We weld round seams on valve parts, tubes and small vessels by hand, and the seams vary with the welder. We need a circumferential seam welding machine that turns the work under a torch that stands still.

1. Volume is 60 machines a year. This is a middle-priced product: cost matters, but not at the expense of steady turning.
2. Work is round, up to 500 mm long, 350 mm across and 30 kg. Long work lies level. Work up to 150 mm tall stands upright. We also need 30, 45 and 60 degrees, set by hand before loading. Once locked, the setting must hold 50 N m.
3. The work turns endlessly at 1 to 10 rpm with 55 N m, and must not run on or back when power fails.
4. The far end of level work is supported on Morse 3 centres, with 350 N of push.
5. The torch has a 25 mm barrel and weighs 2 kg. It needs at least 500 mm of powered travel along the work, at up to 1380 mm/min, and fine setting of 25 mm each way, both across and in height.
6. Between parts the torch lifts at least 80 mm on our 6 bar air. It must not drop if a hose bursts.
7. Welding current is 500 A at 35 % duty. Our return cable ends in an eye for an M10 bolt. No welding current may pass through bearings or protective earth.
8. Our control cabinet supplies 48 V and 24 V DC. No drive or control circuit may exceed 48 V.
9. It stands on a bench 1400 by 600 mm; only the torch's support may overhang. Bare mass is at most 170 kg.
10. Deliver it set up for our first part, a valve insert 48 mm tall. A 12 mm bore in its foot locates it. Its 40 mm flange must be pressed down with at least 40 N. The seam joins a 17 mm bellows to the stem, 13 mm above the flange, and must stay free all round.

---

**What the brief asks of the structure**

1. **Three cases set the sizes.** These are 55 N m of turning torque, 50 N m on the tilt lock, and 350 N on the tailstock centre. The speeds are low, so stiffness, the current path and setting by hand matter more than bearing life.

2. **One tilting headstock on a lathe bed.** Separate upright and level machines would double the drive and the torch carrier. Tilting the whole bed would lift the tailstock and column too. So only the head tilts, between two 15 mm cheeks.
   - The pivot stands 422 mm above the bench and 42 mm from the spindle axis. Laid over, the spindle comes to 380 mm, level with the quill.
   - Upright, the motor's axis is 50 mm to one side of the pivot and the spindle 42 mm to the other, so their weights partly balance.

3. **A welded tube for the bed.** A cast bed needs a pattern, which 60 machines a year hardly repay. A solid block of this size weighs 1.1 × 0.18 × 0.15 m × 7850 = 233 kg, over the whole limit. A 180 × 150 × 6 mm S235 tube weighs about 31 kg. With feet 756 mm apart it bends about 0.003 mm under 1 kN at mid-span.

**Turning slowly without running on**

4. **A gearmotor and one open gear pair.** The gearmotor gives 18 N m at 50 rpm. Coupled directly it would miss 55 N m and block the hollow spindle. A 20-tooth pinion and a 90-tooth gear give 50 × 20/90 = 11 rpm and 18 × 4.5 × 0.97 − 5, or just over 73 N m.
   - At module 2 the tooth load is 18 / 0.020 / cos 20° = 960 N, against the gearbox's 1300 N. At module 1.5 it would be 1280 N, with almost nothing in hand.
   - Tooth bending is about 900 / (12 × 2 × 0.32) = 117 MPa. The pinion is 42CrMo4 and the gear C45.
   - The motor's 0.5 N m brake sets when power goes. At the plate it holds 0.5 × 60 × 4.5 = 135 N m.

5. **Two 32009 taper roller bearings, back to back.** They carry upright weight and overhung level work alike. Their 45 mm bore leaves room for a 30 mm hole through the C45 spindle.

**Five angles that cannot slip**

6. **A collar in counterbored seats.** A worm quadrant would give every angle, but five are asked for, and a clamped seat holds them without a worm's backlash. The clamping lever runs in a slot of 90 mm radius, and its collar drops into one of five seats.
   - 50 N m is 50 / 0.09 = 556 N there. Without counting friction, the M10 core sees 556 × 14 / 53 = 147 MPa. Clamping with 10 N m pulls about 5 kN and adds 5000 / 52 = 96 MPa, which makes 243 MPa. A stud of class 5.8 yields at 400 MPa.
   - Two turns free the collar. A sprung pad then drags on the head, so that it does not fall. I estimate 10 N m of drag against 7 N m from the empty head, still to be tested.

**Keeping 500 A out of the bearings**

7. **A return path of its own.** Current through the rollers would pit them. A copper ring clamped on the spindle feeds two 18 × 28 mm brushes, at 250 / 504 = 0.5 A/mm² each. Two 50 mm² cables lead to an insulated copper lug, drilled for the M10 bolt. At 35 % duty each cable carries 250 × √0.35 = 148 A, or 3 A/mm².

8. **Laminate under both stocks.** The headstock stands on a 14.5 mm laminate plate with insulating bushes on its bolts, and no dowel passes through. The tailstock has a laminate sole, and a laminate boss under its clamp bolt's head.

**Supporting long work**

9. **Lipped ways and one bolt.** Each way is a strip on a narrower bar. The sole's tenons run between the strips, and one M10 bolt draws a plate up under the lips. Tightened with 10 N m it pulls about 5 kN. Tipping by the quill needs only 350 × 184 / 80 = 805 N. A left-hand screw advances the quill when the wheel turns clockwise.

**Placing and lifting the torch**

10. **A column on two profile rails behind the bed.** An overhead gantry would obstruct loading from above. The column is a C45 tube, 45 mm across with 4 mm walls. With 12 kg taken at the torch's 290 mm reach, it leans about 0.5 mm with the arm at its highest. A solid 30 mm bar is heavier, bends 2.7 times as much and has no room inside for hoses.

11. **A stepper motor and a Tr16 × 4 screw.** 345 rpm × 4 mm gives 1380 mm/min. At 0.6 N m and 35 % efficiency the force is 2π × 0.6 / 0.004 × 0.35 = 330 N. The screw locks itself.

12. **Air for the lift, screws for the trims.** A 25 mm cylinder pulls up with 0.6 × π/4 × (25² − 10²) = 247 N. Even 10 kg of torch and slides weighs only 98 N. A pilot-operated check valve sits in the port that holds the torch up. Three hand slides of one pattern each move 30 mm either way.

**Holding the valve insert**

13. **A 12 mm pilot and two sprung jaws.** Each jaw presses with about 25 N. It lifts 8 mm, swings 25 degrees aside and parks on its guide pin. The brass tips stop 12 mm from the axis, 3.5 mm clear of the bellows. They rise 14 mm above the flange, 1 mm past the seam, so the torch must come in steeply.

**Making sixty a year**

- Plates are laser-cut, bars sawn and blocks milled. No piece needs a casting pattern or mould of its own.
- Bed, cheeks, head and tailstock are welded first. Ways, the undersides of the cheeks, pivots and bores are finished afterwards, because welding moves them.
- The cheeks' pivots are reamed in line, with both bolted up.
- The guard is a rolled DC01 band round a laser-cut floor.
- Gearmotor, stepper, bearings, seals, rails, lead screw, cylinder, valves, switches, connectors, levers and knobs are bought.

**Cables and hoses**

- The return cables rise and sink through a window under the head. One wide turn of each, inside the bed, stores the slack for tilting.
- Motor, encoder and sensor leads hang in a loop and enter the bed through a rubber sleeve.
- The 6 mm air tubes and the reed switch lead run in conduit, in a rolling U on a tray and then up inside the column.

**Assembly and service**

1. Fit feet, tray and earth screw to the bed. Bolt the cheeks on the laminate plate.
2. Build the head. Lower the spindle through the loose contact ring, set the bearings, then clamp the ring.
3. Hang the head on its two pins. Add lever, drag, stop and faceplate.
4. Slide the clamp plate under the ways from the open end, and set the tailstock on.
5. Fit rails, carriage, screw, motor and cover.
6. Wire the sockets and lay the return cables before closing the bed's end.
7. Add column, arm, lift and fixture.

The brush gear comes off with the spindle in place, and so does the motor once the faceplate is off and the pinion drawn.

**Check against the brief**

1. *Volume and cost:* processes suit 60 a year; not costed.
2. *Work size:* met. 350 mm work clears the ways by 9 mm. Plate to quill nose opens to about 640 mm, which leaves about 140 mm for chuck and centre. With the arm at its highest and the lift down, the torch holder stands 390 mm above the upright plate.
   *30 kg:* open, as it holds only under a condition. Tilted or level work without the tailstock must have its centre of mass within about 85 mm of the plate, or the lock passes 50 N m. The buyer must be asked whether his work and chuck keep within this; if not, the lock must be made stronger.
   *Angles and lock:* all five angles are met. 50 N m is met with a stud of class 5.8 or better, at 243 of 400 MPa; the parts list names no class yet, so the lever's order must.
3. *Turning:* met, 73 N m and up to 11 rpm. Steadiness at 1 rpm is to be tested. *Power failure:* met at 55 N m. The brake itself would hold 135 N m, more than the gearbox should carry.
4. *Centre:* Morse 3 is met; 350 N is to be tested. The pedestal is an open channel, chosen for access to the bolt, and it twists more than a box would.
5. *Torch:* travel met, 615 mm between the stops, less a few millimetres for the limit switches; trims met, 30 mm each way; 25 mm seat met. The clamps' grip under a 2 kg torch is to be tested. 1380 mm/min under load is to be tested.
6. *Lift:* met, 100 mm. Holding after a hose burst is to be tested.
7. *Current:* M10 hole met. No return path leads through bearings or earth; stray current and heating are to be tested. With the head level, the return cables bend on only about two diameters at their clips, by estimate. Level work keeps them bent like this at 250 A each, and broken strands could burn through the insulation. The cable maker's least radius is missed, so before release the clips and loops must be changed to keep it. Where the clips sit, and how each cable passes the 88 × 36 mm window and lies in the bed at all five angles, has to be worked out.
8. *Voltage:* met, 48 V at most.
9. *Bench:* met, about 1225 × 450 mm with the head level and the tailstock fully back. *Mass:* estimated at 130 kg, give or take 15; to be weighed.
10. *First part:* location on the 12 mm pilot is met. The pressing force, about 50 N by estimate, is to be tested. So are torch clearance over the jaws and jaw alignment, which relies on friction under single screws. A seam free all round isn't shown, because the jaw tips stand 1 mm above it. Their height has to be worked out together with the torch's nozzle and angle before release.

Two more weak spots remain. Nothing balances loaded work, so the tilt must be locked first. If the lever is opened with 30 kg on the upright plate, 30 × 9.81 × 0.042 + 7 = 19 N m overcomes the 10 N m of drag and the head drops. Holding a loaded head with the lever open is missed, so before release a hand-cranked, self-locking screw, good for the lock's 50 N m, must be added to carry it from seat to seat. Its anchorages on stand and head, its stroke over the 90 degrees and its room beside the motor and the return cables have to be worked out. The model does not have this screw yet, and it still has the old clips and loops on the return cables. The long rail cover clears the lead nut by 1 mm and is no shelf.

design.py (build123d, millimetres) builds the pieces and their assembly, and ends with product, the parts list, where each made piece names the folder of its shop programs. Its other words: bodies: what moves as one, the first standing still; joins: how the copies of a body hold; joints: a tree, each at 0 in the pose drawn; stops: copies that meet at the end of a range; couples: gears, screws, belts and cables; springs: their two ends; cables: drawn only; order: each copy with the way it comes from, and how far; show: about six seconds of the product at work; in_place: wound, tied or threaded where it sits; carries: the load of its use; yearly: how many are made in a year; spec: the ratings, loads, sizes and flows of such a product; turn: leaves its place by turning; drives: what moves each axis; tools: tool points with their payload; unit: two parts of one bought reducer or screw. Part 1 of 5:

FILE: design.py
import math
from functools import cache

from build123d import *


# ---- Bed
BED_L, BED_W, BED_H, BED_R = 1100, 180, 150, 16
BED_WALL, END_T = 6, 6
FOOT_W, FOOT_T, FOOT_PAD_T, FOOT_FRONT, FOOT_L = 75, 20, 10, -150, 450
FOOT_XS = (172, 928)
FOOT_BEVEL, FOOT_SLOPE, ANCHOR_D, ANCHOR_IN = 5, 30, 18, 25
FOOT_SCREW_Y = 55
BED_BOTTOM = FOOT_T + FOOT_PAD_T
BED_TOP, BED_MID = BED_BOTTOM + BED_H, BED_BOTTOM + BED_H / 2
AXIS_Z = BED_TOP + 200
WAY_START, WAY_OUT, WAY_BAR_W, WAY_BAR_H, WAY_W, WAY_T = 465, 74, 17, 10, 26, 6
WAY_TOP, WAY_L = BED_TOP + WAY_BAR_H + WAY_T, BED_L - WAY_START
NAME_L, NAME_H, NAME_T, NAME_X, NAME_Z, NAME_IN = 366, 73, 1.5, 511, 112, 7
RATING_L, RATING_H, RATING_T, RATING_X, RATING_Z, RATING_IN = 117, 85, 1, 82, 264, 5
COVER_D, COVER_T, COVER_SCREW_R = 110, 3, 49
OPENING_D, COVER_WINDOW = 84, (16, 38)
INSULATOR_W, INSULATOR_H, INSULATOR_T, INSULATOR_SCREW_Z = 44, 78, 12, 29
LUG_W, LUG_T, LUG_OUT, LUG_HOLE_IN = 24, 4, 44, 13
LUG_IN = 40
CABLE_HOLE_D, CABLE_HOLE_X = 25, 140
WINDOW_X, WINDOW_L, WINDOW_W, WINDOW_R, WINDOW_EDGE_R, WINDOW_LEDGE = 64, 88, 36, 8, 4, 8  # for the return cables; the steel stands back from the laminate by the ledge
SOCKET_AT, SOCKET_HOLE_D, SOCKET_PITCH, SOCKET_FLANGE, SOCKET_D = (42, BED_W / 2, 85), 28, 30, 38, 30
FEED_SOCKET_AT, FEED_SOCKET_HOLE_D, FEED_SOCKET_PITCH, FEED_SOCKET_FLANGE, FEED_SOCKET_D = (1016, BED_W / 2, 70), 16, 18.3, 24, 15  # the traverse motor's: shell 10 of MIL-DTL-26482
GLAND_AT, GLAND_PITCH, GLAND_THREAD_L, GLAND_OUT = (976, BED_W / 2, 70), 1.5, 8, 21  # M12 x 1.5, for the traverse motor's lead
VALVE_AT, VALVE_PITCH, VALVE_HOLE_Z = (950, BED_W / 2, 115), 16, 9
BOX_AT, BOX_W, BOX_H, BOX_T, BOX_SCREW_Z = (1063, BED_W / 2, BED_MID), 54, 116, 18, 52
EARTH_AT = (WINDOW_X, 0, BED_BOTTOM + BED_WALL)  # on the bed's floor, where a driver reaches it through the window
TRAY_X, TRAY_Y, TRAY_H, TRAY_T, TRAY_SCREW_X, TRAY_SCREW_YS = (80, 915), (92, 258), 16, 1.5, -28, (107, 151, 190)
CONDUIT_D, CONDUIT_CLAMP_H = 11, 14

# ---- Stand
STAND_L, STAND_W, CHEEK_T, CHEEK_CORNER = 160, 156, 15, 6
HEAD_PAD_T, STAND_PLATE_T = 15.5, 14.5
PRY_Y, PRY_W, PRY_H, PRY_L = 39, 4, 3, 8
STAND_Z, CHEEK_IN = BED_TOP + HEAD_PAD_T + STAND_PLATE_T, STAND_W / 2 - CHEEK_T
CHEEK_FOOT_W, CHEEK_FOOT_T, STAND_BOLT_IN = 40, 14.5, 16
STAND_DOWEL_IN, STAND_DOWEL_L, STAND_DOWEL_GRIP = 33, 22, 8
STAND_BUSH_D, STAND_BUSH_L, STAND_BUSH_FLANGE = 10, 20, (18, 2)
GUSSET_X, GUSSET_T, GUSSET_W, GUSSET_H, GUSSET_LAND = 50, 8, 30, 45, 5
OFFSET, PIVOT_EDGE = 42, 20  # from the pivot to the spindle axis, and to the cheek's top and side
PIVOT_X, PIVOT_Z = STAND_L - PIVOT_EDGE, AXIS_Z + OFFSET
CHEEK_TOP = PIVOT_Z + PIVOT_EDGE
PIVOT_CAP_D, PIVOT_CAP_T, PIVOT_SCREW_R, PIVOT_SCREW_HEAD_D = 34, 8, 11.5, 8.4
PIVOT_D, PIVOT_BUSH_D, PIVOT_BUSH_L = 14, 16, 12
SLOT_R, SLOT_W, SEAT_D, SEAT_DEPTH, TILT_SEATS = 90, 10.6, 18, 2, (0, 30, 45, 60, 90)
COLLAR_D, COLLAR_T, LEVER_ANGLE = 26, 13, 242
COLLAR_SET_Z = 7
DRAG_R, DRAG_SECTOR_R, DRAG_BORE, DRAG_PAD_L, DRAG_CUP_D, DRAG_CUP_L, DRAG_FLATS, DRAG_FLAT_L = 44, 54, 16.5, 12, 28, 25, 24, 10
DRAG_SPRING_D, DRAG_SPRING_WIRE, DRAG_SPRING_L = 16, 3, 26
STOP_X, STOP_L, STOP_T, STOP_Y, STOP_SCREW_AT, STOP_FIX_AT = 41, 28, 8, 49, (46, 56), (35, 70.5)

# ---- Head: origin on the spindle axis, level with the pivot
BLOCK_R, UPPER_BLOCK_Z, LOWER_BLOCK_Z = 48, (-16, 13), (-141, -110)
BLOCK_BACK, SIDE_BACK, SIDE_FRONT, SIDE_EAR, SIDE_TS = -46, -52, -24, 16, (14.9, 13.5)  # drag and lever put the head against the front cheek, and the play is at the rear
BEARING_BORE, BEARING_D, BEARING_T, CUP_T = 45, 75, 20, 15.5  # 32009
SHOULDER_BORE, CAGE_ROOM, SEAL_D, SEAL_T = 67, 4, 72, 8  # the 32009's abutment sizes, and a DIN 3760 seal
UPPER_SEAT_Z, LOWER_SEAT_Z = UPPER_BLOCK_Z[0] + SEAL_T + CAGE_ROOM, LOWER_BLOCK_Z[1] - SEAL_T - CAGE_ROOM
GREASE_TURNS, CLIP_TURNS, CLIP_Z = (65, 85), (-10, 10, 60), -119
GEAR_SEAT_D, LOCK_NUT_D, LOCK_NUT_T, SHIELD_T = 55, 65, 12, 0.3
MOTOR_PLATE_T, MOTOR_W = 8, 90
MODULE, GEAR_TEETH, PINION_TEETH, BACKLASH = 2, 90, 20, 0.08
GEAR_Z, PINION_Z, FLANGE_D, FLANGE_T = (27, 40), (25, 39), 124, 8
PINION_HUB_D, PINION_HUB_Z, PINION_RECESS = 30, 17, (25, 1.5)
PINION_X = -MODULE * (GEAR_TEETH + PINION_TEETH) / 2
MOTOR_SHAFT_D, MOTOR_SHAFT_OFF, MOTOR_PILOT_D, MOTOR_PITCH = 18, 18, 40, 73.5
GEARHEAD_L, MOTOR_L, BRAKE_D, BRAKE_L, MOTOR_SOCKET_AT, MOTOR_PLUG_TURN = 58, 62, 76, 50, (12, 24), 35
MOTOR_X, DECK_Z = PINION_X + MOTOR_SHAFT_OFF, UPPER_BLOCK_Z[1] + MOTOR_PLATE_T
NOSE_SCREW_R, BACK_SCREW_AT = 43, (-39, 39)
GUARD_R, LOBE_R, GUARD_H, GUARD_T = 108, 28, 20, 2
SPINDLE_BORE, TABLE_D, TABLE_T, TABLE_TOP, TABLE_SCREW_R = 30, 280, 16, 60, 52
SPIGOT_D, SPIGOT_H, GEAR_FIX_R = 40, 5, 45
T_NECK, T_WIDTH, T_NECK_H, T_DEPTH, T_END_R, T_END_D = 8, 14, 6, 12, 62, 18
RING_RS, RING_W, RING_DEPTH = (70, 95, 120), 1.5, 0.4
CONTACT_D, CONTACT_Z, CONTACT_HUB_D, CONTACT_HUB_L = 52, (-91, -26), 68, 24
TARGET_Z, CONTACT_PINCH_AT, CONTACT_PINCH_PITCH = CONTACT_Z[1] - CONTACT_HUB_L / 2, (8, -28.5), 11
SLIDING_SEAT_D = BEARING_BORE - 0.02
BRUSH_TURN, BRUSH_Z, BRUSH_PLATE_T, BRUSH_PLATE_H, BRUSH_PLATE_X = 15, -74, 8, 36, (-36, 19)
BRUSH_CAP_D, BRUSH_CAP_L, CAP_DIMPLE_D, HOLDER_SCREW_X, HOLDER_SCREW_Z = 18, 8, 4, -16.5, 10
BRUSH_W, BRUSH_H, BRUSH_L, BRUSH_RECESS, HOLDER_X, HOLDER_Y = 18, 28, 18, 3, (-21, 38), (-45, -27.5)
TAG_X, PLATE_SCREW_X, PLATE_SCREW_Z, BRAID_SLOT_W, BRAID_SLOT_L = 22, -29, 11, 6, 14.5
BRUSH_POST_W, BRUSH_POST_T, BRAID_Y, BRAID_D, TAG_D, TAG_T = 10, 12, -41, 5, 12, 2
BRUSH_SPRING_D, BRUSH_SPRING_L, BRUSH_SPRING_BORE = 11, 18, 11.6
SENSOR_PLATE_T, SENSOR_PLATE_X, SENSOR_PLATE_W = 5, 82, 36
SENSOR_X, SENSOR_W, SENSOR_H, SENSOR_GAP, SENSOR_SCREW_XS = (40, 78), 22, 23, 6, (55, 72)
SENSOR_SOCKET_Z = -6

# ---- Job fixture: origin in the middle of the faceplate's face
POST_FLANGE_D, POST_FLANGE_T, POST_D, POST_H, POST_SCREW_R, POST_TURN = 62, 9, 32, 39, 24, 60
POST_STUD_TOP, MANDREL_PILOT_D, MANDREL_PILOT_H = 78, 12, 6
MANDREL_Z, MANDREL_L, MANDREL_NECK_D, MANDREL_NECK_L, MANDREL_FLATS, MANDREL_FLAT_L = 60, 49, 25, 8, 27, 12
WORK_TOP = 128  # of the flange that the jaws press on
HOLD_ROD_Y, HOLD_ROD_D, HOLD_ROD_TOP, HOLD_PIN_Y, HOLD_PIN_D = 108, 10, 150, 88, 8
HOLD_BASE_W, HOLD_BASE_Y, HOLD_BASE_T, RIDGE_W, RIDGE_H = 36, (72, 127), 11, 16, 21
HOLD_SCREW_X, HOLD_SCREW_YS, RIDGE_SCREW_Y = 13, (98, 116), 121
HOLD_W, HOLD_END, HOLD_LOWER_Y, HOLD_LOWER_Z, HOLD_UPPER_Z = 30, 142, 72, (60, 74), (129, 142)
LAP_Y, LAP_Z, JAW_NECK_Y, JAW_TIP_Y, JAW_TIP_W, JAW_SCREW_X = (52, 68), 136, 34, 12, 12, 9
TIE_W, TIE_T, SLEEVE_D, SLEEVE_SEAT_D, SLEEVE_Z, SLEEVE_SEAT_T, HOLD_SPRING_D = 16, 4, 13, 18, 124, 3, 16
T_NUT_L, HOLD_PIN_Z, HOLD_SWING, PARK_DEPTH = 20, 5, 25, 4
INDEX_AT, INDEX_D, INDEX_H = (-21, -132), 9, 76

# ---- Tailstock: origin on the quill's axis, over the clamp bolt
TAIL_X, TAIL_TRAVEL = 785, 200
TAIL_BASE_X, TAIL_BASE_W, TAIL_BASE_T, SOLE_T, TAIL_BOSS_D, TAIL_BOSS_T = (-100, 80), 144, 20, 4, 28, 3
TAIL_BOLT_ROOM, SOLE_FIX_X, SOLE_SCREW_Y = 14, 60, 32
TENON_H, CLAMP_L, CLAMP_W, CLAMP_T, CLAMP_RIB_H, TAIL_STOP_Y = 4, 70, 110, 8, 5, -25
PEDESTAL_L, PEDESTAL_W, PEDESTAL_WALL = 120, 65, 7
BODY_X, BODY_W, BODY_BEVEL, TAIL_BASE_BEVEL, LOCK_PAD_Y = (-109, 98), 70, 2, 1, -6
LOCK_AT, LOCK_BOSS_D, LOCK_BOSS_H, KEY_X, KEY_BOSS_D, KEY_BOSS_H, NIPPLE_AT = (-82, 23), 22, 5, -23, 18, 2, (51, 10)
PLUG_D, PLUG_GAP, PLUG_FLOOR = 16, 1.5, -12
QUILL_D, QUILL_NOSE, MORSE_3 = 36, -189, (23.825, 19.922, 85)  # Morse taper 3: gauge diameter, 1 in so many, depth
QUILL_L, QUILL_RANGE, QUILL_BORE, KEYWAY_W, KEYWAY_DEPTH = 200, (-10, 50), 16, 6, 3
QUILL_NUT_D, QUILL_NUT_L, QUILL_SCREW_TIP, THRUST_D, THRUST_T, THRUST_COLLAR_T = 22, 25, -61, 26, 9, 6
QUILL_LEAD = -1.75  # M12 left-hand: a clockwise turn of the handwheel advances the quill
CAP_D, CAP_T, CAP_BOSS_D, CAP_L, CAP_SPIGOT, CAP_SCREW_R = 60, 8, 26, 14, 3, 24
WHEEL_D, WHEEL_RIM_D, WHEEL_HUB_D, WHEEL_HUB_L, WHEEL_DISH, WHEEL_HANDLE_L, WHEEL_TURN = 95, 12, 24, 20, 21, 56, 38

# ---- Column traverse, behind the bed
COLUMN_X, COLUMN_Y, COLUMN_D, COLUMN_TOP = 310, 245, 45, 993
COLUMN_WALL, COLUMN_FLOOR_T, COLUMN_FLOOR_BORE = 4, 3, 38
RAIL_PAD_X, RAIL_PAD_Z, RAIL_PAD_T, RAIL_PIN_PITCH, RAIL_ZS, RAIL_L = (75, 885), (48, 142), 10, 300, (65, 125), 700
RAIL_W, RAIL_H, RAIL_PITCH, RAIL_SINK, GUIDE_H, GUIDE_W, GUIDE_L, GUIDE_STEEL_L, GUIDE_HOLES = 20, 17.5, 60, 8.5, 30, 44, 77.5, 50.5, (36, 32)  # profile rail 20
CARRIAGE_L, CARRIAGE_T, CARRIAGE_Z, HOLDER_ZS, COLUMN_HOLDER_T, COLUMN_HOLDER_SCREW_X = 110, 15, (40, 167), (55, 147), 20, 40
COLUMN_HOLDER_R, COLUMN_LUG_W, COLUMN_LUG_OUT, COLUMN_PINCH_Y = 33, 28, 48, 38
LEAD_Y, LEAD_Z, LEAD_D, LEAD_PITCH, LEAD_END_D, LEAD_NUT_L, LEAD_NUT_HOLES, LEAD_WING_T = 168, 177, 16, 4, 10, 34, (20, 31), 6
BRACKET_T, BRACKET_GAP, BRACKET_FOOT, BRACKET_KNEE, BRACKET_NOSE = 15, 725, 14, (150, 116), 14
BRACKET_SCREW_ZS, BRACKET_DOWEL_ZS, LIMIT_Z, LIMIT_L = (57, 92), (69, 104), 132, 35
LEAD_BUSH_D, LEAD_BUSH_L, LEAD_BUSH_FLANGE, LEAD_RING_T, LEAD_COLLAR = 12, 7, (18, 1), 3, (20, 10)
STEPPER_W, STEPPER_L, STEPPER_PITCH, STEPPER_PILOT_D, STEPPER_SHAFT = 56.4, 56, 47.1, 38.1, (8, 24)  # NEMA 23
COUPLING_D, COUPLING_L, COUPLING_GRIP, MOTOR_BRACKET_NOSE = 20, 30, 10.5, 30
RAIL_COVER_Y, RAIL_COVER_Z, RAIL_COVER_T, RAIL_COVER_SCREW_YS = (95, 182), 188, 4, (112, 148)
CRANK_D, CRANK_T, CRANK_HUB_L, CRANK_R, CRANK_HANDLE_L, CRANK_TURN = 72, 10, 8, 26, 26, 153
BRACKET_XS = (RAIL_PAD_X[0] + BRACKET_T / 2, RAIL_PAD_X[0] + 1.5 * BRACKET_T + BRACKET_GAP)
MOTOR_BRACKET_X = RAIL_PAD_X[1] - BRACKET_T / 2
RAIL_Y, RAIL_X = BED_W / 2 + RAIL_PAD_T, sum(BRACKET_XS) / 2
CARRIAGE_Y = RAIL_Y + GUIDE_H
LIMIT_Y = CARRIAGE_Y + CARRIAGE_T / 2
SLIT = 2

# ---- Arm: origin on the column's axis, level with the arm's screw
ARM_Z, ARM_SWING = 795, -22
CLAMP_Z, CLAMP_D, CLAMP_FLANGE_W, CLAMP_FLANGE_Y, CLAMP_LUG_W, CLAMP_LUG_OUT, CLAMP_PINCH_Y = (-58, 34), 60, 92, (22, 34), 23, 47, 39
CLAMP_FILLET = 6.5
CLAMP_PINCH_ZS, CLAMP_HOLE_X, CLAMP_HOLE_ZS = (22, -43), 39, (15, -40)
CLAMP_BLIND_AT = (26, -15)
RING_COLLAR_D, RING_COLLAR_T, RING_LUG_W, RING_LUG_OUT, RING_PINCH, RING_TURN = 70, 20, 32, 38, 30.5, 135
# A slide: length, width, base, end, height of the ends, height and half pitch of the rods, top of the carriage
ARM_SLIDE, TRIM_SLIDE = (186, 85, 10, 12, 34, 21, 30, 44), (138, 64, 9, 9, 28, 19, 22, 30)
TRIM, ROD_D, JOURNAL_D, KNOB_SHANK, TRIM_HOLES, TRIM_NOTCH = 30, 10, 8, 17, (22, 11), (14, 14)
TRIM_KNOB, ARM_KNOB, KNOB_SET = (56, 18, 18, 16), (44, 24, 15, 16), 8  # across, hub across, hub long, rim thick
ARM_BUSH_D, ARM_BUSH_L, ARM_WASHER = 12, 15, (20, 1.5)
HOUSING_X, HOUSING_HEAD_L, HOUSING_Z, HOUSING_BACK = (-94, -10), 38, (-39, 11), 178
HOUSING_FLANGE_T, HOUSING_FLANGE_TOP, HOUSING_SCREWS = 14, 23, ((-43, -20), 15)
SWIVEL_Y, SWIVEL_Z, DISC_D, DISC_T, SWIVEL_LOCK_AT = 146, -14, 72, 8, (-80, 169)
KEEPER_X = SWIVEL_LOCK_AT[0] + 10.9  # a screw head beside the lock nut's flat
SWIVEL_D, SWIVEL_PILOT_D, SWIVEL_SCREW_R, SWIVEL_PIN_R, SWIVEL_PIN_D, SWIVEL_RANGE = 30, 16, 27, 26, 7, 45

# ---- Lift: origin on the swivel's axis, in the bracket's back
LIFT_T, LIFT_FRONT, LIFT_BRACKET_BACK, LIFT_BRACKET_Z = 10, -32, 58, (-48, 62)
SPACER_T, SPACER_Z, GUIDE_Z = 20, (-39, 23), -9
SHELF_OUT, SHELF_FRONT, SHELF_Z, SHELF_SCREW_YS = -54, 18, 43, (25, 51)
LIFT_PLATE_BACK, LIFT_PLATE_Z, LIFT_RAIL_L, LIFT_RAIL_Z, STROKE = 52, (-147, 57), 200, -48, 100
CYLINDER_AT, CYLINDER_D, CYLINDER_CAP_D, CYLINDER_CAP_L, CYLINDER_L, CYLINDER_BORE, REED_Z = (-36, 38), 32, 34, 14, 154, 25, 28
ROD_BRACKET_Z, ROD_BRACKET_OUT, ROD_BRACKET_W, ROD_BRACKET_SCREW, JOINT_L = (-127, -115), -25, 28, 8, 36
NOSE_L, NOSE_NUT, JOINT_SOCKET, SHELF_BACK = 20, (29, 7), 12, 64
STAY_X, STAY_W, STAY_T, STAY_FOOT_W, STAY_CLIP_Z, STAY_SCREW_PITCH = -25, 12, 4, 24, 135, 14
CROSS_Z, HEIGHT_POSE = -73, 9
STUB_PLATE_T, STUB_PLATE_H, STUB_HOLDER_W, STUB_BLOCK_H, STUB_BLOCK_OUT, STUB_X, STUB_PINCH_X = 14, 60, 36, 30, -54, -30, -47
STUB_D, STUB_BORE, STUB_L = 22, 16, 167
TORCH_ANGLE, TORCH_W, TORCH_EYE_T, TORCH_TAIL, TORCH_PINCH, TORCH_JAW_X, TORCH_JAW_L = 41, 29, 20, 22, 16, (-30, -16), 44
TORCH_GAP, TORCH_CAP_T, TORCH_SCREW_Y = 10, 14, 16
TORCH_D = 25  # the insulated barrel of a machine torch
LIFT_RAIL_X = -LIFT_T - SPACER_T - GUIDE_H

# ---- Fits and threads
RUN, PRESS, DOWEL_PRESS = 0.04, 0.04, 0.02  # a running fit comes off the shaft; seats of bearing cups, dowels and ground rod are cut small; bushes are oversize as sold
PITCH = {3: 0.5, 4: 0.7, 5: 0.8, 6: 1, 8: 1.25, 10: 1.5, 12: 1.75, 16: 1, 20: 2.5, 22: 1.5, 45: 1.5}
CLEARANCE = {3: 3.4, 4: 4.5, 5: 5.5, 6: 6.6, 8: 9, 10: 11}
COUNTERBORE = {4: 8, 5: 10, 6: 11, 8: 15, 10: 18}
HEAD_D = {3: 5.5, 4: 7, 5: 8.5, 6: 10, 8: 13, 10: 16}
UP, DOWN, LEFT, RIGHT, FRONT, BACK = (0, 0, 1), (0, 0, -1), (-1, 0, 0), (1, 0, 0), (0, -1, 0), (0, 1, 0)
LOW, HIGH = (Align.CENTER, Align.CENTER, Align.MIN), (Align.CENTER, Align.CENTER, Align.MAX)
CUT, SIDES = Mode.SUBTRACT, (-1, 1)


def polar(r, angle):
    return r * math.cos(math.radians(angle)), r * math.sin(math.radians(angle))


def grid(xs, ys, zs):
    return [(x, y, z) for x in xs for y in ys for z in zs]


def both(half, middle=0):
    return middle - half, middle + half


def at(spot, face):
    """A place whose z axis stands out of the face."""
    return Plane(spot, z_dir=face).location


def rail_holes(length):
    count = int((length - 14) // RAIL_PITCH) + 1
    return [(k - (count - 1) / 2) * RAIL_PITCH for k in range(count)]


# ---- Hole patterns that two pieces share
STAND_Y = CHEEK_IN - CHEEK_FOOT_W / 2
STAND_BOLT_XS, STAND_DOWEL_XS = (STAND_BOLT_IN, STAND_L - STAND_BOLT_IN), (STAND_DOWEL_IN, STAND_L - STAND_DOWEL_IN)
NAME_SCREWS = grid(both(NAME_L / 2 - NAME_IN), both(NAME_H / 2 - NAME_IN), [0])
RATING_SCREWS = grid(both(RATING_L / 2 - RATING_IN), both(RATING_H / 2 - RATING_IN), [0])
COVER_SCREWS = [polar(COVER_SCREW_R, a) for a in range(0, 360, 90)]
SOCKET_SCREWS = [p for (x, y, z), pitch in ((SOCKET_AT, SOCKET_PITCH), (FEED_SOCKET_AT, FEED_SOCKET_PITCH)) for p in grid(both(pitch / 2, x), [y], both(pitch / 2, z))]
VALVE_SCREWS = grid(both(VALVE_PITCH / 2, VALVE_AT[0]), [VALVE_AT[1]], [VALVE_AT[2] + VALVE_HOLE_Z])
TAIL_STOPS = grid(both(TAIL_TRAVEL + CLAMP_L / 2 + HEAD_D[6] / 2, TAIL_X), [TAIL_STOP_Y], [BED_TOP])
PIVOT_SCREWS = [polar(PIVOT_SCREW_R, a) for a in (60, 180, 300)]
NOSE_SCREWS = [polar(NOSE_SCREW_R, a) for a in (-45, 45)]
BACK_SCREWS = [(BACK_SCREW_AT[0], y) for y in both(BACK_SCREW_AT[1])]
DECK_DOWELS = [(0, y) for y in both(NOSE_SCREW_R)]
MOTOR_SCREWS = [(x, y) for x in both(MOTOR_PITCH / 2, MOTOR_X) for y in both(MOTOR_PITCH / 2)]
TABLE_SCREWS = [polar(TABLE_SCREW_R, a) for a in range(45, 360, 90)]
POST_SCREWS = [polar(POST_SCREW_R, POST_TURN + a) for a in range(0, 360, 90)]
CAP_SCREWS = [polar(CAP_SCREW_R, a) for a in range(45, 360, 90)]
SWIVEL_SCREWS = [polar(SWIVEL_SCREW_R, a) for a in (-90, 0, 90)]
GEAR_SCREWS, GEAR_DOWEL_AT = [(x, 0) for x in both(GEAR_FIX_R)], (0, GEAR_FIX_R)
PAD_DOWELS = [(STAND_L / 2, y) for y in both(STAND_Y)]
BOX_SCREWS = grid([BOX_AT[0]], [BOX_AT[1]], both(BOX_SCREW_Z, BOX_AT[2]))
TRAY_SCREWS = grid([x + TRAY_SCREW_X for x in FOOT_XS], TRAY_SCREW_YS, [FOOT_T + TRAY_T])
SOLE_SCREWS, SOLE_DOWELS = grid(both(SOLE_FIX_X), both(SOLE_SCREW_Y), [0]), grid(both(SOLE_FIX_X), [0], [0])
STEPPER_SCREWS = grid(both(STEPPER_PITCH / 2), both(STEPPER_PITCH / 2), [0])
STAY_SCREWS = grid(both(STAY_SCREW_PITCH / 2, STAY_X), [SHELF_BACK], [SHELF_Z + LIFT_T / 2])
RAIL_SCREWS = grid([RAIL_X + x for x in rail_holes(RAIL_L)], [RAIL_Y], RAIL_ZS)
RAIL_PINS = grid((RAIL_X, *both(RAIL_PIN_PITCH, RAIL_X)), [RAIL_Y], [z - s * (RAIL_W + 5) / 2 for z, s in zip(RAIL_ZS, SIDES)])
GUIDE_ZS = [z for middle in RAIL_ZS for z in both(GUIDE_HOLES[1] / 2, middle)]
LEAD_NUT_SCREWS = [(x, y) for x in both(LEAD_NUT_HOLES[0] / 2) for y in both(LEAD_NUT_HOLES[1] / 2, LEAD_Y - COLUMN_Y)]
ARM_SCREWS = [(s * x, z) for x, z in ((CLAMP_HOLE_X, CLAMP_HOLE_ZS[0]), CLAMP_BLIND_AT) for s in SIDES]
LIFT_GUIDE_SCREWS = [(y, z) for y in both(GUIDE_HOLES[1] / 2) for z in both(GUIDE_HOLES[0] / 2, GUIDE_Z)]

# ---- Features. Holes, slits and turned profiles are also entered in the piece's feature table, as on a drawing.
feature_table = []


def level(points, z):
    return [(p[0], p[1], z) for p in points]


def block(x, y, z, mode=Mode.ADD):
    with Locations((sum(x) / 2, sum(y) / 2, sum(z) / 2)):
        Box(abs(x[1] - x[0]), abs(y[1] - y[0]), abs(z[1] - z[0]), mode=mode)


def boss(d, spot, face, height, mode=Mode.ADD):
    with Locations(at(spot, face)):
        Cylinder(d / 2, height, align=LOW, mode=mode)


def prism(points, plane, amount, mode=Mode.ADD):
    with BuildSketch(plane) as outline:
        Polygon(*points, align=None)
    extrude(outline.sketch, amount, dir=plane.z_dir, mode=mode)


def turned(*corners):
    """Revolves corners (diameter, z) or (diameter, z, chamfer) about z."""
    points = []
    for k, (d, z, *edge) in enumerate(corners):
        here = Vector(d / 2, z)
        beside = [Vector(c[0] / 2, c[1]) for c in (corners[k - 1], corners[(k + 1) % len(corners)])]
        points += [here + (other - here).normalized() * edge[0] for other in beside] if edge else [here]
    points = [(p.X, p.Y) for p in points]
    feature_table.append({"kind": "profile", "points": points})
    with BuildSketch(Plane.XZ) as section:
        Polygon(*points, align=None)
    revolve(section.sketch, Axis.Z)


def holes(d, spots, face, depth, mouth=0, kind="drill", **more):
    """Holes that enter the face at the spots; mouth: the width of a 45 degree lead-in."""
    feature_table.extend({"kind": kind, "d": d, "at": spot, "face": face, "depth": depth, "mouth": mouth, **more} for spot in spots)
    with Locations(*[at(spot, face) for spot in spots]):
        Cylinder(d / 2, depth, align=HIGH, mode=CUT)
        if mouth:
            Cone(d / 2, d / 2 + mouth, mouth, align=HIGH, mode=CUT)


def tapped(m, spots, face, depth, blind=False, pitch=None):
    pitch = pitch or PITCH[m]
    holes(m, spots, face, depth, kind="tap", pitch=pitch, blind=blind)
    if blind:
        with Locations(*[at(spot, face) for spot in spots]):
            Cylinder((m - pitch) / 2, depth + 3 * pitch, align=HIGH, mode=CUT)


def reamed(d, spots, face, depth):
    holes(d, spots, face, depth, mouth=0.5, kind="ream")


def bored(d, spots, face, depth):
    holes(d, spots, face, depth, mouth=1, kind="bore")


def cleared(m, spots, face, depth, counterbore=0, countersunk=False):
    holes(CLEARANCE[m], spots, face, depth, mouth=(2.24 * m - CLEARANCE[m]) / 2 if countersunk else 0)
    if counterbore:
        holes(COUNTERBORE[m], spots, face, counterbore, kind="counterbore")


def slit(x, y, z):
    """The saw cut of a clamp, from its bore's axis outward."""
    feature_table.append({"kind": "slit", "box": list(zip(x, y, z))})
    block(x, y, z, CUT)


def teeth(count, z):
    """Cuts involute teeth of 20 degrees into a blank, one of them on +x."""
    pitch_r, angle = MODULE * count / 2, math.radians(20)
    base, root, tip = pitch_r * math.cos(angle), pitch_r - 1.25 * MODULE, pitch_r + MODULE + 0.6
    involute = lambda a: math.tan(a) - a
    half = lambda r: 180 / count - math.degrees((math.pi * MODULE / 2 - BACKLASH) / (2 * pitch_r) + involute(angle) - involute(math.acos(min(base / r, 1))))
    start = max(base, root)
    flank = [start + (tip - start) * k / 4 for k in range(5)]
    with BuildSketch() as gap:
        with BuildLine():
            for s in SIDES:
                Spline(*[polar(r, s * half(r)) for r in flank])
                if start > root:
                    Line(polar(root, s * half(start)), polar(start, s * half(start)))
            for r in (root, tip):
                Line(polar(r, -half(r)), polar(r, half(r)))
        make_face()
    with BuildSketch(Plane.XY.offset(z[0])) as gaps:
        with PolarLocations(0, count, start_angle=180 / count):
            add(gap.sketch)
    extrude(gaps.sketch, z[1] - z[0], dir=UP, mode=CUT)


# ======== Bed ========
def cable_ways(top, depth, ledge=0):
    """A hole for the sleeve of the head's leads, and the window through which the return cables rise and sink as the head tilts."""
    holes(CABLE_HOLE_D, [(CABLE_HOLE_X, 0, top)], UP, depth)
    with BuildSketch(Plane.XY.offset(top)) as window:
        with Locations((WINDOW_X, 0)):
            RectangleRounded(WINDOW_L + 2 * ledge, WINDOW_W + 2 * ledge, WINDOW_R + ledge)
    extrude(window.sketch, depth, dir=DOWN, mode=CUT)


def make_bed_tube():
    with BuildPart() as tube:
        with BuildSketch(Plane.YZ.offset(END_T)):
            with Locations((0, BED_MID)):
                RectangleRounded(BED_W, BED_H, BED_R)
                RectangleRounded(BED_W - 2 * BED_WALL, BED_H - 2 * BED_WALL, BED_R - BED_WALL, mode=CUT)
        extrude(amount=BED_L - 2 * END_T)
        cable_ways(BED_TOP, BED_WALL, WINDOW_LEDGE)
        tapped(6, TAIL_STOPS, UP, BED_WALL)
        tapped(4, [(NAME_X + x, -BED_W / 2, NAME_Z + z) for x, z, _ in NAME_SCREWS], FRONT, BED_WALL)
        holes(SOCKET_HOLE_D, [SOCKET_AT], BACK, BED_WALL)
        holes(FEED_SOCKET_HOLE_D, [FEED_SOCKET_AT], BACK, BED_WALL)
        tapped(3, SOCKET_SCREWS, BACK, BED_WALL)
        tapped(12, [GLAND_AT], BACK, BED_WALL, pitch=GLAND_PITCH)
        tapped(3, VALVE_SCREWS, BACK, BED_WALL)
        tapped(4, BOX_SCREWS, BACK, BED_WALL)
        tapped(5, level([EARTH_AT], BED_BOTTOM), DOWN, BED_WALL)
    return tube.part


def end_plate():
    with BuildSketch() as outline:
        RectangleRounded(BED_W, BED_H, BED_R)
    extrude(outline.sketch, END_T)


def make_left_end_plate():
    with BuildPart() as plate:
        end_plate()
        boss(OPENING_D, (0, 0, 0), UP, END_T, CUT)
        tapped(4, level(COVER_SCREWS, END_T), UP, END_T)
    return plate.part


def make_right_end_plate():
    with BuildPart() as plate:
        end_plate()
    return plate.part


def make_foot_pad():
    with BuildPart() as pad:
        Box(FOOT_W, BED_W, FOOT_PAD_T, align=LOW)
        tapped(8, grid([0], both(FOOT_SCREW_Y), [0]), DOWN, FOOT_PAD_T)
    return pad.part


def make_foot():
    front, back = FOOT_FRONT, FOOT_FRONT + FOOT_L
    run, drop = FOOT_BEVEL / math.tan(math.radians(FOOT_SLOPE)), FOOT_BEVEL
    with BuildPart() as foot:
        prism([(front, 0), (back, 0), (back, FOOT_T - drop), (back - run, FOOT_T), (front + run, FOOT_T), (front, FOOT_T - drop)], Plane.YZ.offset(-FOOT_W / 2), FOOT_W)
        holes(ANCHOR_D, grid([0], (front + ANCHOR_IN, back - ANCHOR_IN), [0]), DOWN, FOOT_T)
        cleared(8, grid([0], both(FOOT_SCREW_Y), [0]), DOWN, FOOT_T, counterbore=8.5)
        tapped(5, grid([TRAY_SCREW_X], TRAY_SCREW_YS, [FOOT_T]), UP, 11, blind=True)
    return foot.part


def make_hose_tray():
    """Lies on the feet behind the bed; the conduits roll in it in a U as the column travels."""
    (left, right), (front, back) = TRAY_X, TRAY_Y
    with BuildPart() as tray:
        with BuildSketch(Plane.YZ.offset(left)) as section:
            with Locations(((front + back) / 2, TRAY_H)):
                RectangleRounded(back - front, 2 * TRAY_H, 2 * TRAY_T)
                RectangleRounded(back - front - 2 * TRAY_T, 2 * (TRAY_H - TRAY_T), TRAY_T, mode=CUT)
                Rectangle(back - front, TRAY_H, align=(Align.CENTER, Align.MIN), mode=CUT)
        extrude(section.sketch, right - left, dir=RIGHT)
        cleared(5, level(TRAY_SCREWS, TRAY_T), UP, TRAY_T)
    return tray.part


def stand_slab(thickness, ledge=0):
    block((0, STAND_L), both(STAND_W / 2), (0, thickness))
    cable_ways(thickness, thickness, ledge)


def make_head_pad():
    with BuildPart() as pad:
        stand_slab(HEAD_PAD_T, WINDOW_LEDGE)
        reamed(6 - DOWEL_PRESS, level(PAD_DOWELS, HEAD_PAD_T), UP, HEAD_PAD_T)
        tapped(8, grid(STAND_BOLT_XS, both(STAND_Y), [HEAD_PAD_T]), UP, HEAD_PAD_T)
    return pad.part


def make_stand_plate():
    """Insulates the headstock from the bed, so that no welding current crosses the bearings; no dowel goes through it. The return cables glide on its window's rounded edges."""
    with BuildPart() as plate:
        stand_slab(STAND_PLATE_T)
        fillet([face.inner_wires().sort_by(SortBy.LENGTH)[-1].edges() for face in plate.faces().filter_by(Plane.XY)], WINDOW_EDGE_R)
        holes(STAND_BUSH_D + 0.2, grid(STAND_BOLT_XS, both(STAND_Y), [STAND_PLATE_T]), UP, STAND_PLATE_T)
        reamed(6 + DOWEL_PRESS, grid(STAND_DOWEL_XS, both(STAND_Y), [STAND_PLATE_T]), UP, STAND_DOWEL_GRIP + 1)
        reamed(6 + DOWEL_PRESS, level(PAD_DOWELS, 0), DOWN, STAND_DOWEL_GRIP + 1)
        with BuildSketch():
            with Locations(*grid([0], both(PRY_Y), [0])):
                SlotOverall(2 * PRY_L, PRY_W)
        extrude(amount=PRY_H, mode=CUT)
    return plate.part


def make_way_bar():
    with BuildPart() as bar:
        block((0, WAY_L), both(WAY_BAR_W / 2), (0, WAY_BAR_H))
    return bar.part


def make_way_strip():
    """Its inner edge guides the tailstock, and overhangs the bar as a lip for the clamp plate."""
    with BuildPart() as strip:
        block((0, WAY_L), both(WAY_W / 2), (0, WAY_T))
    return strip.part


def make_rail_pad():
    """Each rail is pushed against a row of three pins; pins and the brackets' dowels are reamed in one set-up."""
    brackets = (*BRACKET_XS, MOTOR_BRACKET_X)
    with BuildPart() as pad:
        block(RAIL_PAD_X, (BED_W / 2, RAIL_Y), RAIL_PAD_Z)
        tapped(5, RAIL_SCREWS, BACK, RAIL_PAD_T)
        tapped(6, grid(brackets, [RAIL_Y], BRACKET_SCREW_ZS), BACK, RAIL_PAD_T)
        reamed(5 - DOWEL_PRESS, RAIL_PINS + grid(brackets, [RAIL_Y], BRACKET_DOWEL_ZS), BACK, RAIL_PAD_T)
    return pad.part


def label(length, height, thickness, screws, m):
    with BuildPart() as plate:
        with BuildSketch():
            RectangleRounded(length, height, 1)
            with Locations(*screws):
                Circle(CLEARANCE[m] / 2, mode=CUT)
        extrude(amount=thickness)
    return plate.part


def make_name_plate():
    return label(NAME_L, NAME_H, NAME_T, NAME_SCREWS, 4)


def make_rating_plate():
    return label(RATING_L, RATING_H, RATING_T, RATING_SCREWS, 3)


def make_round_cover():
    with BuildPart() as cover:
        with BuildSketch():
            Circle(COVER_D / 2)
            RectangleRounded(*COVER_WINDOW, 4, mode=CUT)
            with Locations(*COVER_SCREWS):
                Circle(CLEARANCE[4] / 2, mode=CUT)
            with Locations(*grid([0], both(INSULATOR_SCREW_Z), [0])):
                Circle(CLEARANCE[6] / 2, mode=CUT)
        extrude(amount=COVER_T)
    return cover.part


def make_insulator():
    with BuildPart() as insulator:
        with BuildSketch():
            RectangleRounded(INSULATOR_W, INSULATOR_H, 2)
            SlotCenterToCenter(LUG_W, LUG_T + 0.2, rotation=90, mode=CUT)
        extrude(amount=INSULATOR_T)
        cleared(6, grid([0], both(INSULATOR_SCREW_Z), [INSULATOR_T]), UP, INSULATOR_T)
        reamed(4 - PRESS, [(-INSULATOR_W / 2, 0, INSULATOR_T / 2)], LEFT, INSULATOR_W)
    return insulator.part


def make_welding_lug():
    """Takes the welding set's return cable on an M10 bolt; x = 0 is the bed's end."""
    with BuildPart() as lug:
        block((-LUG_OUT, LUG_IN), both(LUG_W / 2), (0, LUG_T))
        cleared(10, [(LUG_HOLE_IN - LUG_OUT, 0, LUG_T)], UP, LUG_T)
        cleared(8, [(LUG_IN - LUG_HOLE_IN, 0, LUG_T)], UP, LUG_T)
        holes(4.1, [(-COVER_T - INSULATOR_T / 2, 0, LUG_T)], UP, LUG_T)
    return lug.part


# ======== Stand: the cheeks lie flat, with the pivot at the origin ========
def cheek(outer):
    left, bottom, top = -PIVOT_X, STAND_Z - PIVOT_Z, PIVOT_EDGE
    with BuildSketch() as outline:
        Polygon((left, bottom), (top, bottom), (top, 0), (0, 0), (0, top), (left + CHEEK_CORNER, top), (left, top - CHEEK_CORNER), align=None)
        Circle(PIVOT_EDGE)
    extrude(outline.sketch, CHEEK_T, dir=UP)
    z = CHEEK_T if outer == UP else 0
    reamed(PIVOT_D, [(0, 0, z)], outer, CHEEK_T)
    tapped(4, level(PIVOT_SCREWS, z), outer, CHEEK_T)


def make_front_cheek():
    with BuildPart() as plate:
        cheek(UP)
        with BuildSketch():
            with BuildLine(mode=Mode.PRIVATE) as path:
                CenterArc((0, 0), SLOT_R, 180, 90)
            SlotArc(path.wires()[0], SLOT_W)
        extrude(amount=CHEEK_T, dir=UP, mode=CUT)
        holes(SEAT_D, [(*polar(SLOT_R, 270 - a), CHEEK_T) for a in TILT_SEATS], UP, SEAT_DEPTH, kind="counterbore")
        tapped(3, [(RATING_X - PIVOT_X + x, RATING_Z - PIVOT_Z + y, CHEEK_T) for x, y, _ in RATING_SCREWS], UP, 7, blind=True)
    return plate.part


def make_rear_cheek():
    with BuildPart() as plate:
        cheek(DOWN)
        block(both(STOP_L / 2 + 0.2, STOP_X - PIVOT_X), (PIVOT_EDGE - STOP_T, PIVOT_EDGE), (0, CHEEK_T), CUT)
        tapped(6, [(STOP_FIX_AT[0] - PIVOT_X, PIVOT_EDGE - STOP_T, STAND_W / 2 - STOP_FIX_AT[1])], BACK, 10, blind=True)
        tapped(22, [(0, -DRAG_R, 0)], DOWN, CHEEK_T)
    return plate.part


def make_cheek_foot():
    with BuildPart() as foot:
        block((0, STAND_L), both(CHEEK_FOOT_W / 2), (0, CHEEK_FOOT_T))
        holes(STAND_BUSH_D + 0.2, grid(STAND_BOLT_XS, [0], [CHEEK_FOOT_T]), UP, CHEEK_FOOT_T)
        reamed(6 - DOWEL_PRESS, grid(STAND_DOWEL_XS, [0], [CHEEK_FOOT_T]), UP, CHEEK_FOOT_T)
    return foot.part


def make_gusset():
    with BuildPart() as gusset:
        prism([(0, 0), (GUSSET_W, 0), (GUSSET_W, GUSSET_LAND), (GUSSET_LAND, GUSSET_H), (0, GUSSET_H)], Plane.XY, GUSSET_T)
    return gusset.part


def make_pivot_pin():
    length = CHEEK_T + PIVOT_BUSH_L
    with BuildPart() as pin:
        turned((0, -length), (PIVOT_D - RUN, -length, 1), (PIVOT_D - RUN, 0), (PIVOT_CAP_D, 0), (PIVOT_CAP_D, PIVOT_CAP_T, 0.4), (0, PIVOT_CAP_T))
        holes(CLEARANCE[4], level(PIVOT_SCREWS, PIVOT_CAP_T), UP, PIVOT_CAP_T, mouth=(PIVOT_SCREW_HEAD_D - CLEARANCE[4]) / 2)
    return pin.part


def make_lock_collar():
    """Fast on the lever's stud, so that two turns draw its nose out of any of the cheek's five seats."""
    with BuildPart() as collar:
        turned((0, 0), (SEAT_D - 0.2, 0, 0.5), (SEAT_D - 0.2, SEAT_DEPTH + 0.5), (COLLAR_D, SEAT_DEPTH + 0.5), (COLLAR_D, COLLAR_T, 2), (0, COLLAR_T))
        tapped(10, [(0, 0, 0)], DOWN, COLLAR_T)
        tapped(4, [(COLLAR_D / 2, 0, COLLAR_SET_Z)], RIGHT, COLLAR_D / 2 - 4)
    return collar.part


DRAG_FACE = BLOCK_R + SIDE_TS[1] - STAND_W / 2  # the rear side plate, seen from the outside of the rear cheek
DRAG_THREAD_Z, DRAG_FLOOR = (0.5 - CHEEK_T, -3), DRAG_FACE + DRAG_PAD_L + DRAG_SPRING_L


def make_drag_cup():
    """Screwed home in the rear cheek, it loads the drag with 450 N: about 10 N m of friction, against the 7 N m of the unlocked head without work."""
    (end, relief), floor = DRAG_THREAD_Z, DRAG_FLOOR
    with BuildPart() as cup:
        turned((DRAG_BORE, end, 0.5), (22, end, 1), (22, relief), (19.7, relief), (19.7, 0), (DRAG_CUP_D, 0), (DRAG_CUP_D, DRAG_CUP_L, 1), (0, DRAG_CUP_L), (0, floor), (DRAG_BORE, floor))
        for s in SIDES:
            block((s * DRAG_FLATS / 2, s * DRAG_CUP_D), both(DRAG_CUP_D), (DRAG_CUP_L - DRAG_FLAT_L, DRAG_CUP_L), CUT)
    return cup.part


def make_drag_pad():
    with BuildPart() as pad:
        turned((0, 0), (DRAG_BORE - 0.1, 0, 0.5), (DRAG_BORE - 0.1, DRAG_PAD_L, 0.5), (0, DRAG_PAD_L))
    return pad.part


def make_drag_spring():
    return coil(DRAG_SPRING_D, DRAG_SPRING_WIRE, DRAG_SPRING_L)

def make_stop_block():
    with BuildPart() as stop:
        block(both(STOP_L / 2, STOP_X), (STOP_Y, STAND_W / 2), (-STOP_T, 0))
        tapped(6, [(*STOP_SCREW_AT, 0)], UP, STOP_T)
        cleared(6, [(*STOP_FIX_AT, 0)], UP, STOP_T)
    return stop.part


# ======== Head ========
def round_the_block(turn, z):
    """A place on a bearing block's round side, and the way out of it."""
    return (*polar(BLOCK_R, turn), z), (*polar(1, turn), 0)


GREASE_POINTS = [round_the_block(turn, z) for turn, z in zip(GREASE_TURNS, (UPPER_SEAT_Z - CAGE_ROOM / 2, LOWER_SEAT_Z + CAGE_ROOM / 2))]


def bearing_block(inner, outer, grease):
    """From the inner face outward: the seal, room for the cage, the cup. Grease goes in behind the cup; with the seal out, a drift reaches the cup's back."""
    height, (out, back) = abs(outer - inner), (UP, DOWN) if outer > inner else (DOWN, UP)
    with BuildSketch(Plane.XY.offset(inner)) as outline:
        Circle(BLOCK_R)
        Rectangle(-BLOCK_BACK, 2 * BLOCK_R, align=(Align.MAX, Align.CENTER))
        split(bisect_by=Plane.YZ.offset(BLOCK_BACK))
    extrude(outline.sketch, height, dir=out)
    bored(BEARING_D - PRESS, [(0, 0, outer)], out, height - SEAL_T - CAGE_ROOM)
    holes(SEAL_D, [(0, 0, inner)], back, SEAL_T, mouth=1, kind="seal")
    boss(SHOULDER_BORE, (0, 0, inner), out, height, CUT)
    holes(2.5, [grease[0]], grease[1], BLOCK_R - SHOULDER_BORE / 2 + 0.5)
    tapped(6, [grease[0]], grease[1], 7, blind=True)


def make_upper_block():
    bottom, top = UPPER_BLOCK_Z
    with BuildPart() as housing:
        bearing_block(bottom, top, GREASE_POINTS[0])
        cleared(5, level(NOSE_SCREWS, top), UP, top - bottom)
        tapped(5, level(BACK_SCREWS, top), UP, 12, blind=True)
        reamed(4 - DOWEL_PRESS, level(DECK_DOWELS, top), UP, top - bottom)
    return housing.part


def make_lower_block():
    bottom, top = LOWER_BLOCK_Z
    with BuildPart() as housing:
        bearing_block(top, bottom, GREASE_POINTS[1])
        for turn in CLIP_TURNS:
            place, out = round_the_block(turn, CLIP_Z)
            tapped(5, [place], out, 7.5, blind=True)
    return housing.part


def side_plate(outer, thickness):
    """Lies flat, in the head's x and z."""
    bottom, top, ear = LOWER_BLOCK_Z[0], UPPER_BLOCK_Z[1], -OFFSET - SIDE_EAR
    prism([(SIDE_BACK, bottom), (SIDE_FRONT, bottom), (SIDE_FRONT, top), (ear, top), (ear, -top), (SIDE_BACK, -3 * top)], Plane.XY, thickness)
    reamed(PIVOT_BUSH_D, [(-OFFSET, 0, thickness if outer == UP else 0)], outer, thickness)


def make_front_side_plate():
    with BuildPart() as plate:
        side_plate(UP, SIDE_TS[0])
        tapped(10, [(-OFFSET, -SLOT_R, SIDE_TS[0])], UP, SIDE_TS[0])
    return plate.part


def make_rear_side_plate():
    """The drag's pad rubs on its sector."""
    with BuildPart() as plate:
        with BuildSketch():
            with Locations((-OFFSET, 0)):
                Circle(DRAG_SECTOR_R)
            with Locations((SIDE_FRONT, UPPER_BLOCK_Z[1])):
                Rectangle(2 * DRAG_SECTOR_R, 2 * DRAG_SECTOR_R, align=(Align.MIN, Align.MAX), mode=Mode.INTERSECT)
        extrude(amount=SIDE_TS[1], dir=UP)
        side_plate(DOWN, SIDE_TS[1])
    return plate.part


def make_motor_plate():
    left, top = MOTOR_X - MOTOR_W / 2, DECK_Z
    with BuildPart() as plate:
        with BuildSketch(Plane.XY.offset(UPPER_BLOCK_Z[1])):
            Circle(BLOCK_R)
            Polygon((0, -BLOCK_R), (0, BLOCK_R), (BLOCK_BACK, BLOCK_R), (left, MOTOR_W / 2), (left, -MOTOR_W / 2), (BLOCK_BACK, -BLOCK_R), align=None)
        extrude(amount=MOTOR_PLATE_T, dir=UP)
        boss(BEARING_D, (0, 0, top), DOWN, MOTOR_PLATE_T, CUT)  # the spindle lifts out with its upper cone
        bored(MOTOR_PILOT_D, [(PINION_X, 0, top)], UP, MOTOR_PLATE_T)
        cleared(5, level(NOSE_SCREWS + BACK_SCREWS, top), UP, MOTOR_PLATE_T)
        tapped(6, level(MOTOR_SCREWS, top), UP, MOTOR_PLATE_T)
        reamed(4 + DOWEL_PRESS, level(DECK_DOWELS, top), UP, MOTOR_PLATE_T)
    return plate.part


GUARD_TANGENT = 180 - math.degrees(math.acos((GUARD_R - LOBE_R) / -PINION_X))  # where the straight leaves the large arc


def guard_outline(inset):
    (x, y), (u, v) = polar(GUARD_R - inset, GUARD_TANGENT), polar(LOBE_R - inset, GUARD_TANGENT)
    with BuildSketch(mode=Mode.PRIVATE) as outline:
        with BuildLine():
            ThreePointArc((x, -y), (GUARD_R - inset, 0), (x, y))
            ThreePointArc((PINION_X + u, v), (PINION_X - LOBE_R + inset, 0), (PINION_X + u, -v))
            for s in SIDES:
                Line((x, s * y), (PINION_X + u, s * v))
        make_face()
    return outline.sketch


def make_guard_floor():
    with BuildPart() as floor:
        with BuildSketch():
            add(guard_outline(GUARD_T))
            Circle(BEARING_D / 2, mode=CUT)
            with Locations((PINION_X, 0)):
                Circle(PINION_HUB_D / 2 + 2, mode=CUT)
            with Locations(*NOSE_SCREWS, *BACK_SCREWS):
                Circle(CLEARANCE[5] / 2, mode=CUT)
        extrude(amount=GUARD_T, dir=UP)
    return floor.part


def make_guard_band():
    with BuildPart() as band:
        extrude(guard_outline(0), GUARD_H, dir=UP)
        extrude(guard_outline(GUARD_T), GUARD_H, dir=UP, mode=CUT)
    return band.part


TABLE_BACK = TABLE_TOP - TABLE_T
CONE_TOP, CONE_BOTTOM = UPPER_SEAT_Z + BEARING_T, LOWER_SEAT_Z - BEARING_T
SPINDLE_END, SPINDLE_THREAD_END, SPINDLE_SHOULDER = CONE_BOTTOM - LOCK_NUT_T - 2, CONE_BOTTOM + 1, CONE_TOP + SHIELD_T
JOURNALS = [(SLIDING_SEAT_D, SPINDLE_THREAD_END + 3), (SLIDING_SEAT_D, UPPER_SEAT_Z - 2), (BEARING_BORE + 0.02, UPPER_SEAT_Z), (BEARING_BORE + 0.02, SPINDLE_SHOULDER)]  # ground: a sliding seat and the seals' tracks below, a tight seat above


def make_spindle():
    under, top, relief = TABLE_BACK - FLANGE_T, TABLE_BACK + SPIGOT_H, JOURNALS[0][1]
    with BuildPart() as spindle:
        turned((SPINDLE_BORE, SPINDLE_END, 1), (BEARING_BORE, SPINDLE_END, 1.2), (BEARING_BORE, SPINDLE_THREAD_END), (BEARING_BORE - 2.4, SPINDLE_THREAD_END),
               (BEARING_BORE - 2.4, relief), *JOURNALS,
               (GEAR_SEAT_D - RUN, SPINDLE_SHOULDER, 1), (GEAR_SEAT_D - RUN, under), (FLANGE_D, under, 0.5), (FLANGE_D, TABLE_BACK, 0.5), (SPIGOT_D - RUN, TABLE_BACK),
               (SPIGOT_D - RUN, top, 0.8), (SPINDLE_BORE, top, 1))
        cleared(8, level(TABLE_SCREWS, TABLE_BACK), UP, FLANGE_T)
        reamed(6 + DOWEL_PRESS, [(*GEAR_DOWEL_AT, TABLE_BACK)], UP, FLANGE_T)
        cleared(5, level(GEAR_SCREWS, TABLE_BACK), UP, FLANGE_T, counterbore=5.2)
    return spindle.part


def make_gear():
    (bottom, top), web, tip = GEAR_Z, TABLE_BACK - FLANGE_T, MODULE * (GEAR_TEETH + 2)
    with BuildPart() as gear:
        turned((GEAR_SEAT_D, bottom), (tip, bottom), (tip, top), (FLANGE_D + 2, top), (FLANGE_D + 2, web), (GEAR_SEAT_D, web, 1))
        teeth(GEAR_TEETH, GEAR_Z)
        tapped(8, level(TABLE_SCREWS, web), UP, web - bottom)
        tapped(5, level(GEAR_SCREWS, web), UP, web - bottom)
        reamed(6 - DOWEL_PRESS, [(*GEAR_DOWEL_AT, web)], UP, web - bottom)
    return gear.part


KEY_W, KEY_L, KEY_SUNK, HUB_KEYWAY = 6, 18, 3.5, 2.8  # DIN 6885 on a shaft of 18
PINION_FLOOR = PINION_Z[1] - PINION_RECESS[1]


def make_pinion():
    (bottom, top), tip = PINION_Z, MODULE * (PINION_TEETH + 2)
    with BuildPart() as pinion:
        turned((MOTOR_SHAFT_D, PINION_HUB_Z, 0.5), (PINION_HUB_D, PINION_HUB_Z, 0.5), (PINION_HUB_D, bottom), (tip, bottom), (tip, top), (PINION_RECESS[0], top),
               (PINION_RECESS[0], PINION_FLOOR), (MOTOR_SHAFT_D, PINION_FLOOR))
        teeth(PINION_TEETH, PINION_Z)
        block((0, MOTOR_SHAFT_D / 2 + HUB_KEYWAY), both(KEY_W / 2), (PINION_HUB_Z, top), CUT)
    return pinion.part


def make_faceplate():
    recess = SPIGOT_H + 1 - TABLE_T
    with BuildPart() as plate:
        turned((SPIGOT_D, -TABLE_T, 0.5), (TABLE_D, -TABLE_T, 0.5), (TABLE_D, 0, 0.5), (SPINDLE_BORE, 0, 0.5), (SPINDLE_BORE, recess), (SPIGOT_D, recess))
        with BuildSketch():
            for r in RING_RS:
                add(Face(Wire.make_circle(r + RING_W / 2), [Wire.make_circle(r - RING_W / 2)]))
        extrude(amount=RING_DEPTH, dir=DOWN, mode=CUT)
        with PolarLocations(0, 4):
            block((T_END_R, TABLE_D / 2), both(T_NECK / 2), (-T_DEPTH, 0), CUT)
            block((T_END_R, TABLE_D / 2), both(T_WIDTH / 2), (-T_DEPTH, -T_NECK_H), CUT)
        holes(T_END_D, [(*polar(T_END_R, a), 0) for a in range(0, 360, 90)], UP, T_DEPTH, kind="counterbore")
        cleared(8, level(TABLE_SCREWS, 0), UP, TABLE_T, counterbore=8.2)
        tapped(5, level(POST_SCREWS, 0), UP, TABLE_T)
        tapped(6, grid(both(INDEX_AT[0]), [INDEX_AT[1]], [0]), UP, TABLE_T)
        tapped(4, grid(both(HOLD_SCREW_X), [s * y for s in SIDES for y in HOLD_SCREW_YS], [0]), UP, 8, blind=True)
    return plate.part


CONTACT_HUB_Z, CONTACT_PINCH_ZS = CONTACT_Z[1] - CONTACT_HUB_L, both(CONTACT_PINCH_PITCH / 2, TARGET_Z)


def make_contact_ring():
    """Two screws draw its slit hub onto the spindle, all round; a cut half across frees the hub from the brushes' track. A third screw's head is the turn sensor's target."""
    (bottom, top), (grip, pinch_y), bore, start = CONTACT_Z, CONTACT_PINCH_AT, BEARING_BORE, 25
    with BuildPart() as ring:
        turned((bore, bottom, 0.5), (CONTACT_D, bottom, 0.5), (CONTACT_D, CONTACT_HUB_Z), (CONTACT_HUB_D, CONTACT_HUB_Z, 0.5), (CONTACT_HUB_D, top, 0.5), (bore, top, 1))
        slit(both(SLIT / 2), (-CONTACT_HUB_D / 2, 0), (CONTACT_HUB_Z, top))
        block(both(CONTACT_D), (-CONTACT_D, 0), (CONTACT_HUB_Z - SLIT, CONTACT_HUB_Z), CUT)
        cleared(5, grid([start], [pinch_y], CONTACT_PINCH_ZS), RIGHT, start, counterbore=start - grip)
        tapped(5, grid([0], [pinch_y], CONTACT_PINCH_ZS), RIGHT, 9.5, blind=True)
        tapped(4, [(0, CONTACT_HUB_D / 2, TARGET_Z)], BACK, 7.5, blind=True)
    return ring.part


# The brush gear is drawn for the front side; the brush points at the spindle's axis along y, with z = 0 through its middle.
BRUSH_FACE, BRUSH_BACK, HOLDER_MID = HOLDER_Y[0] - BRUSH_PLATE_T, -CONTACT_D / 2 - BRUSH_L, sum(HOLDER_Y) / 2
CAP_THREAD_Z, CAP_FLOOR = (0.5 - BRUSH_PLATE_T, -1.5), BRUSH_FACE - BRUSH_BACK - BRUSH_RECESS + BRUSH_SPRING_L
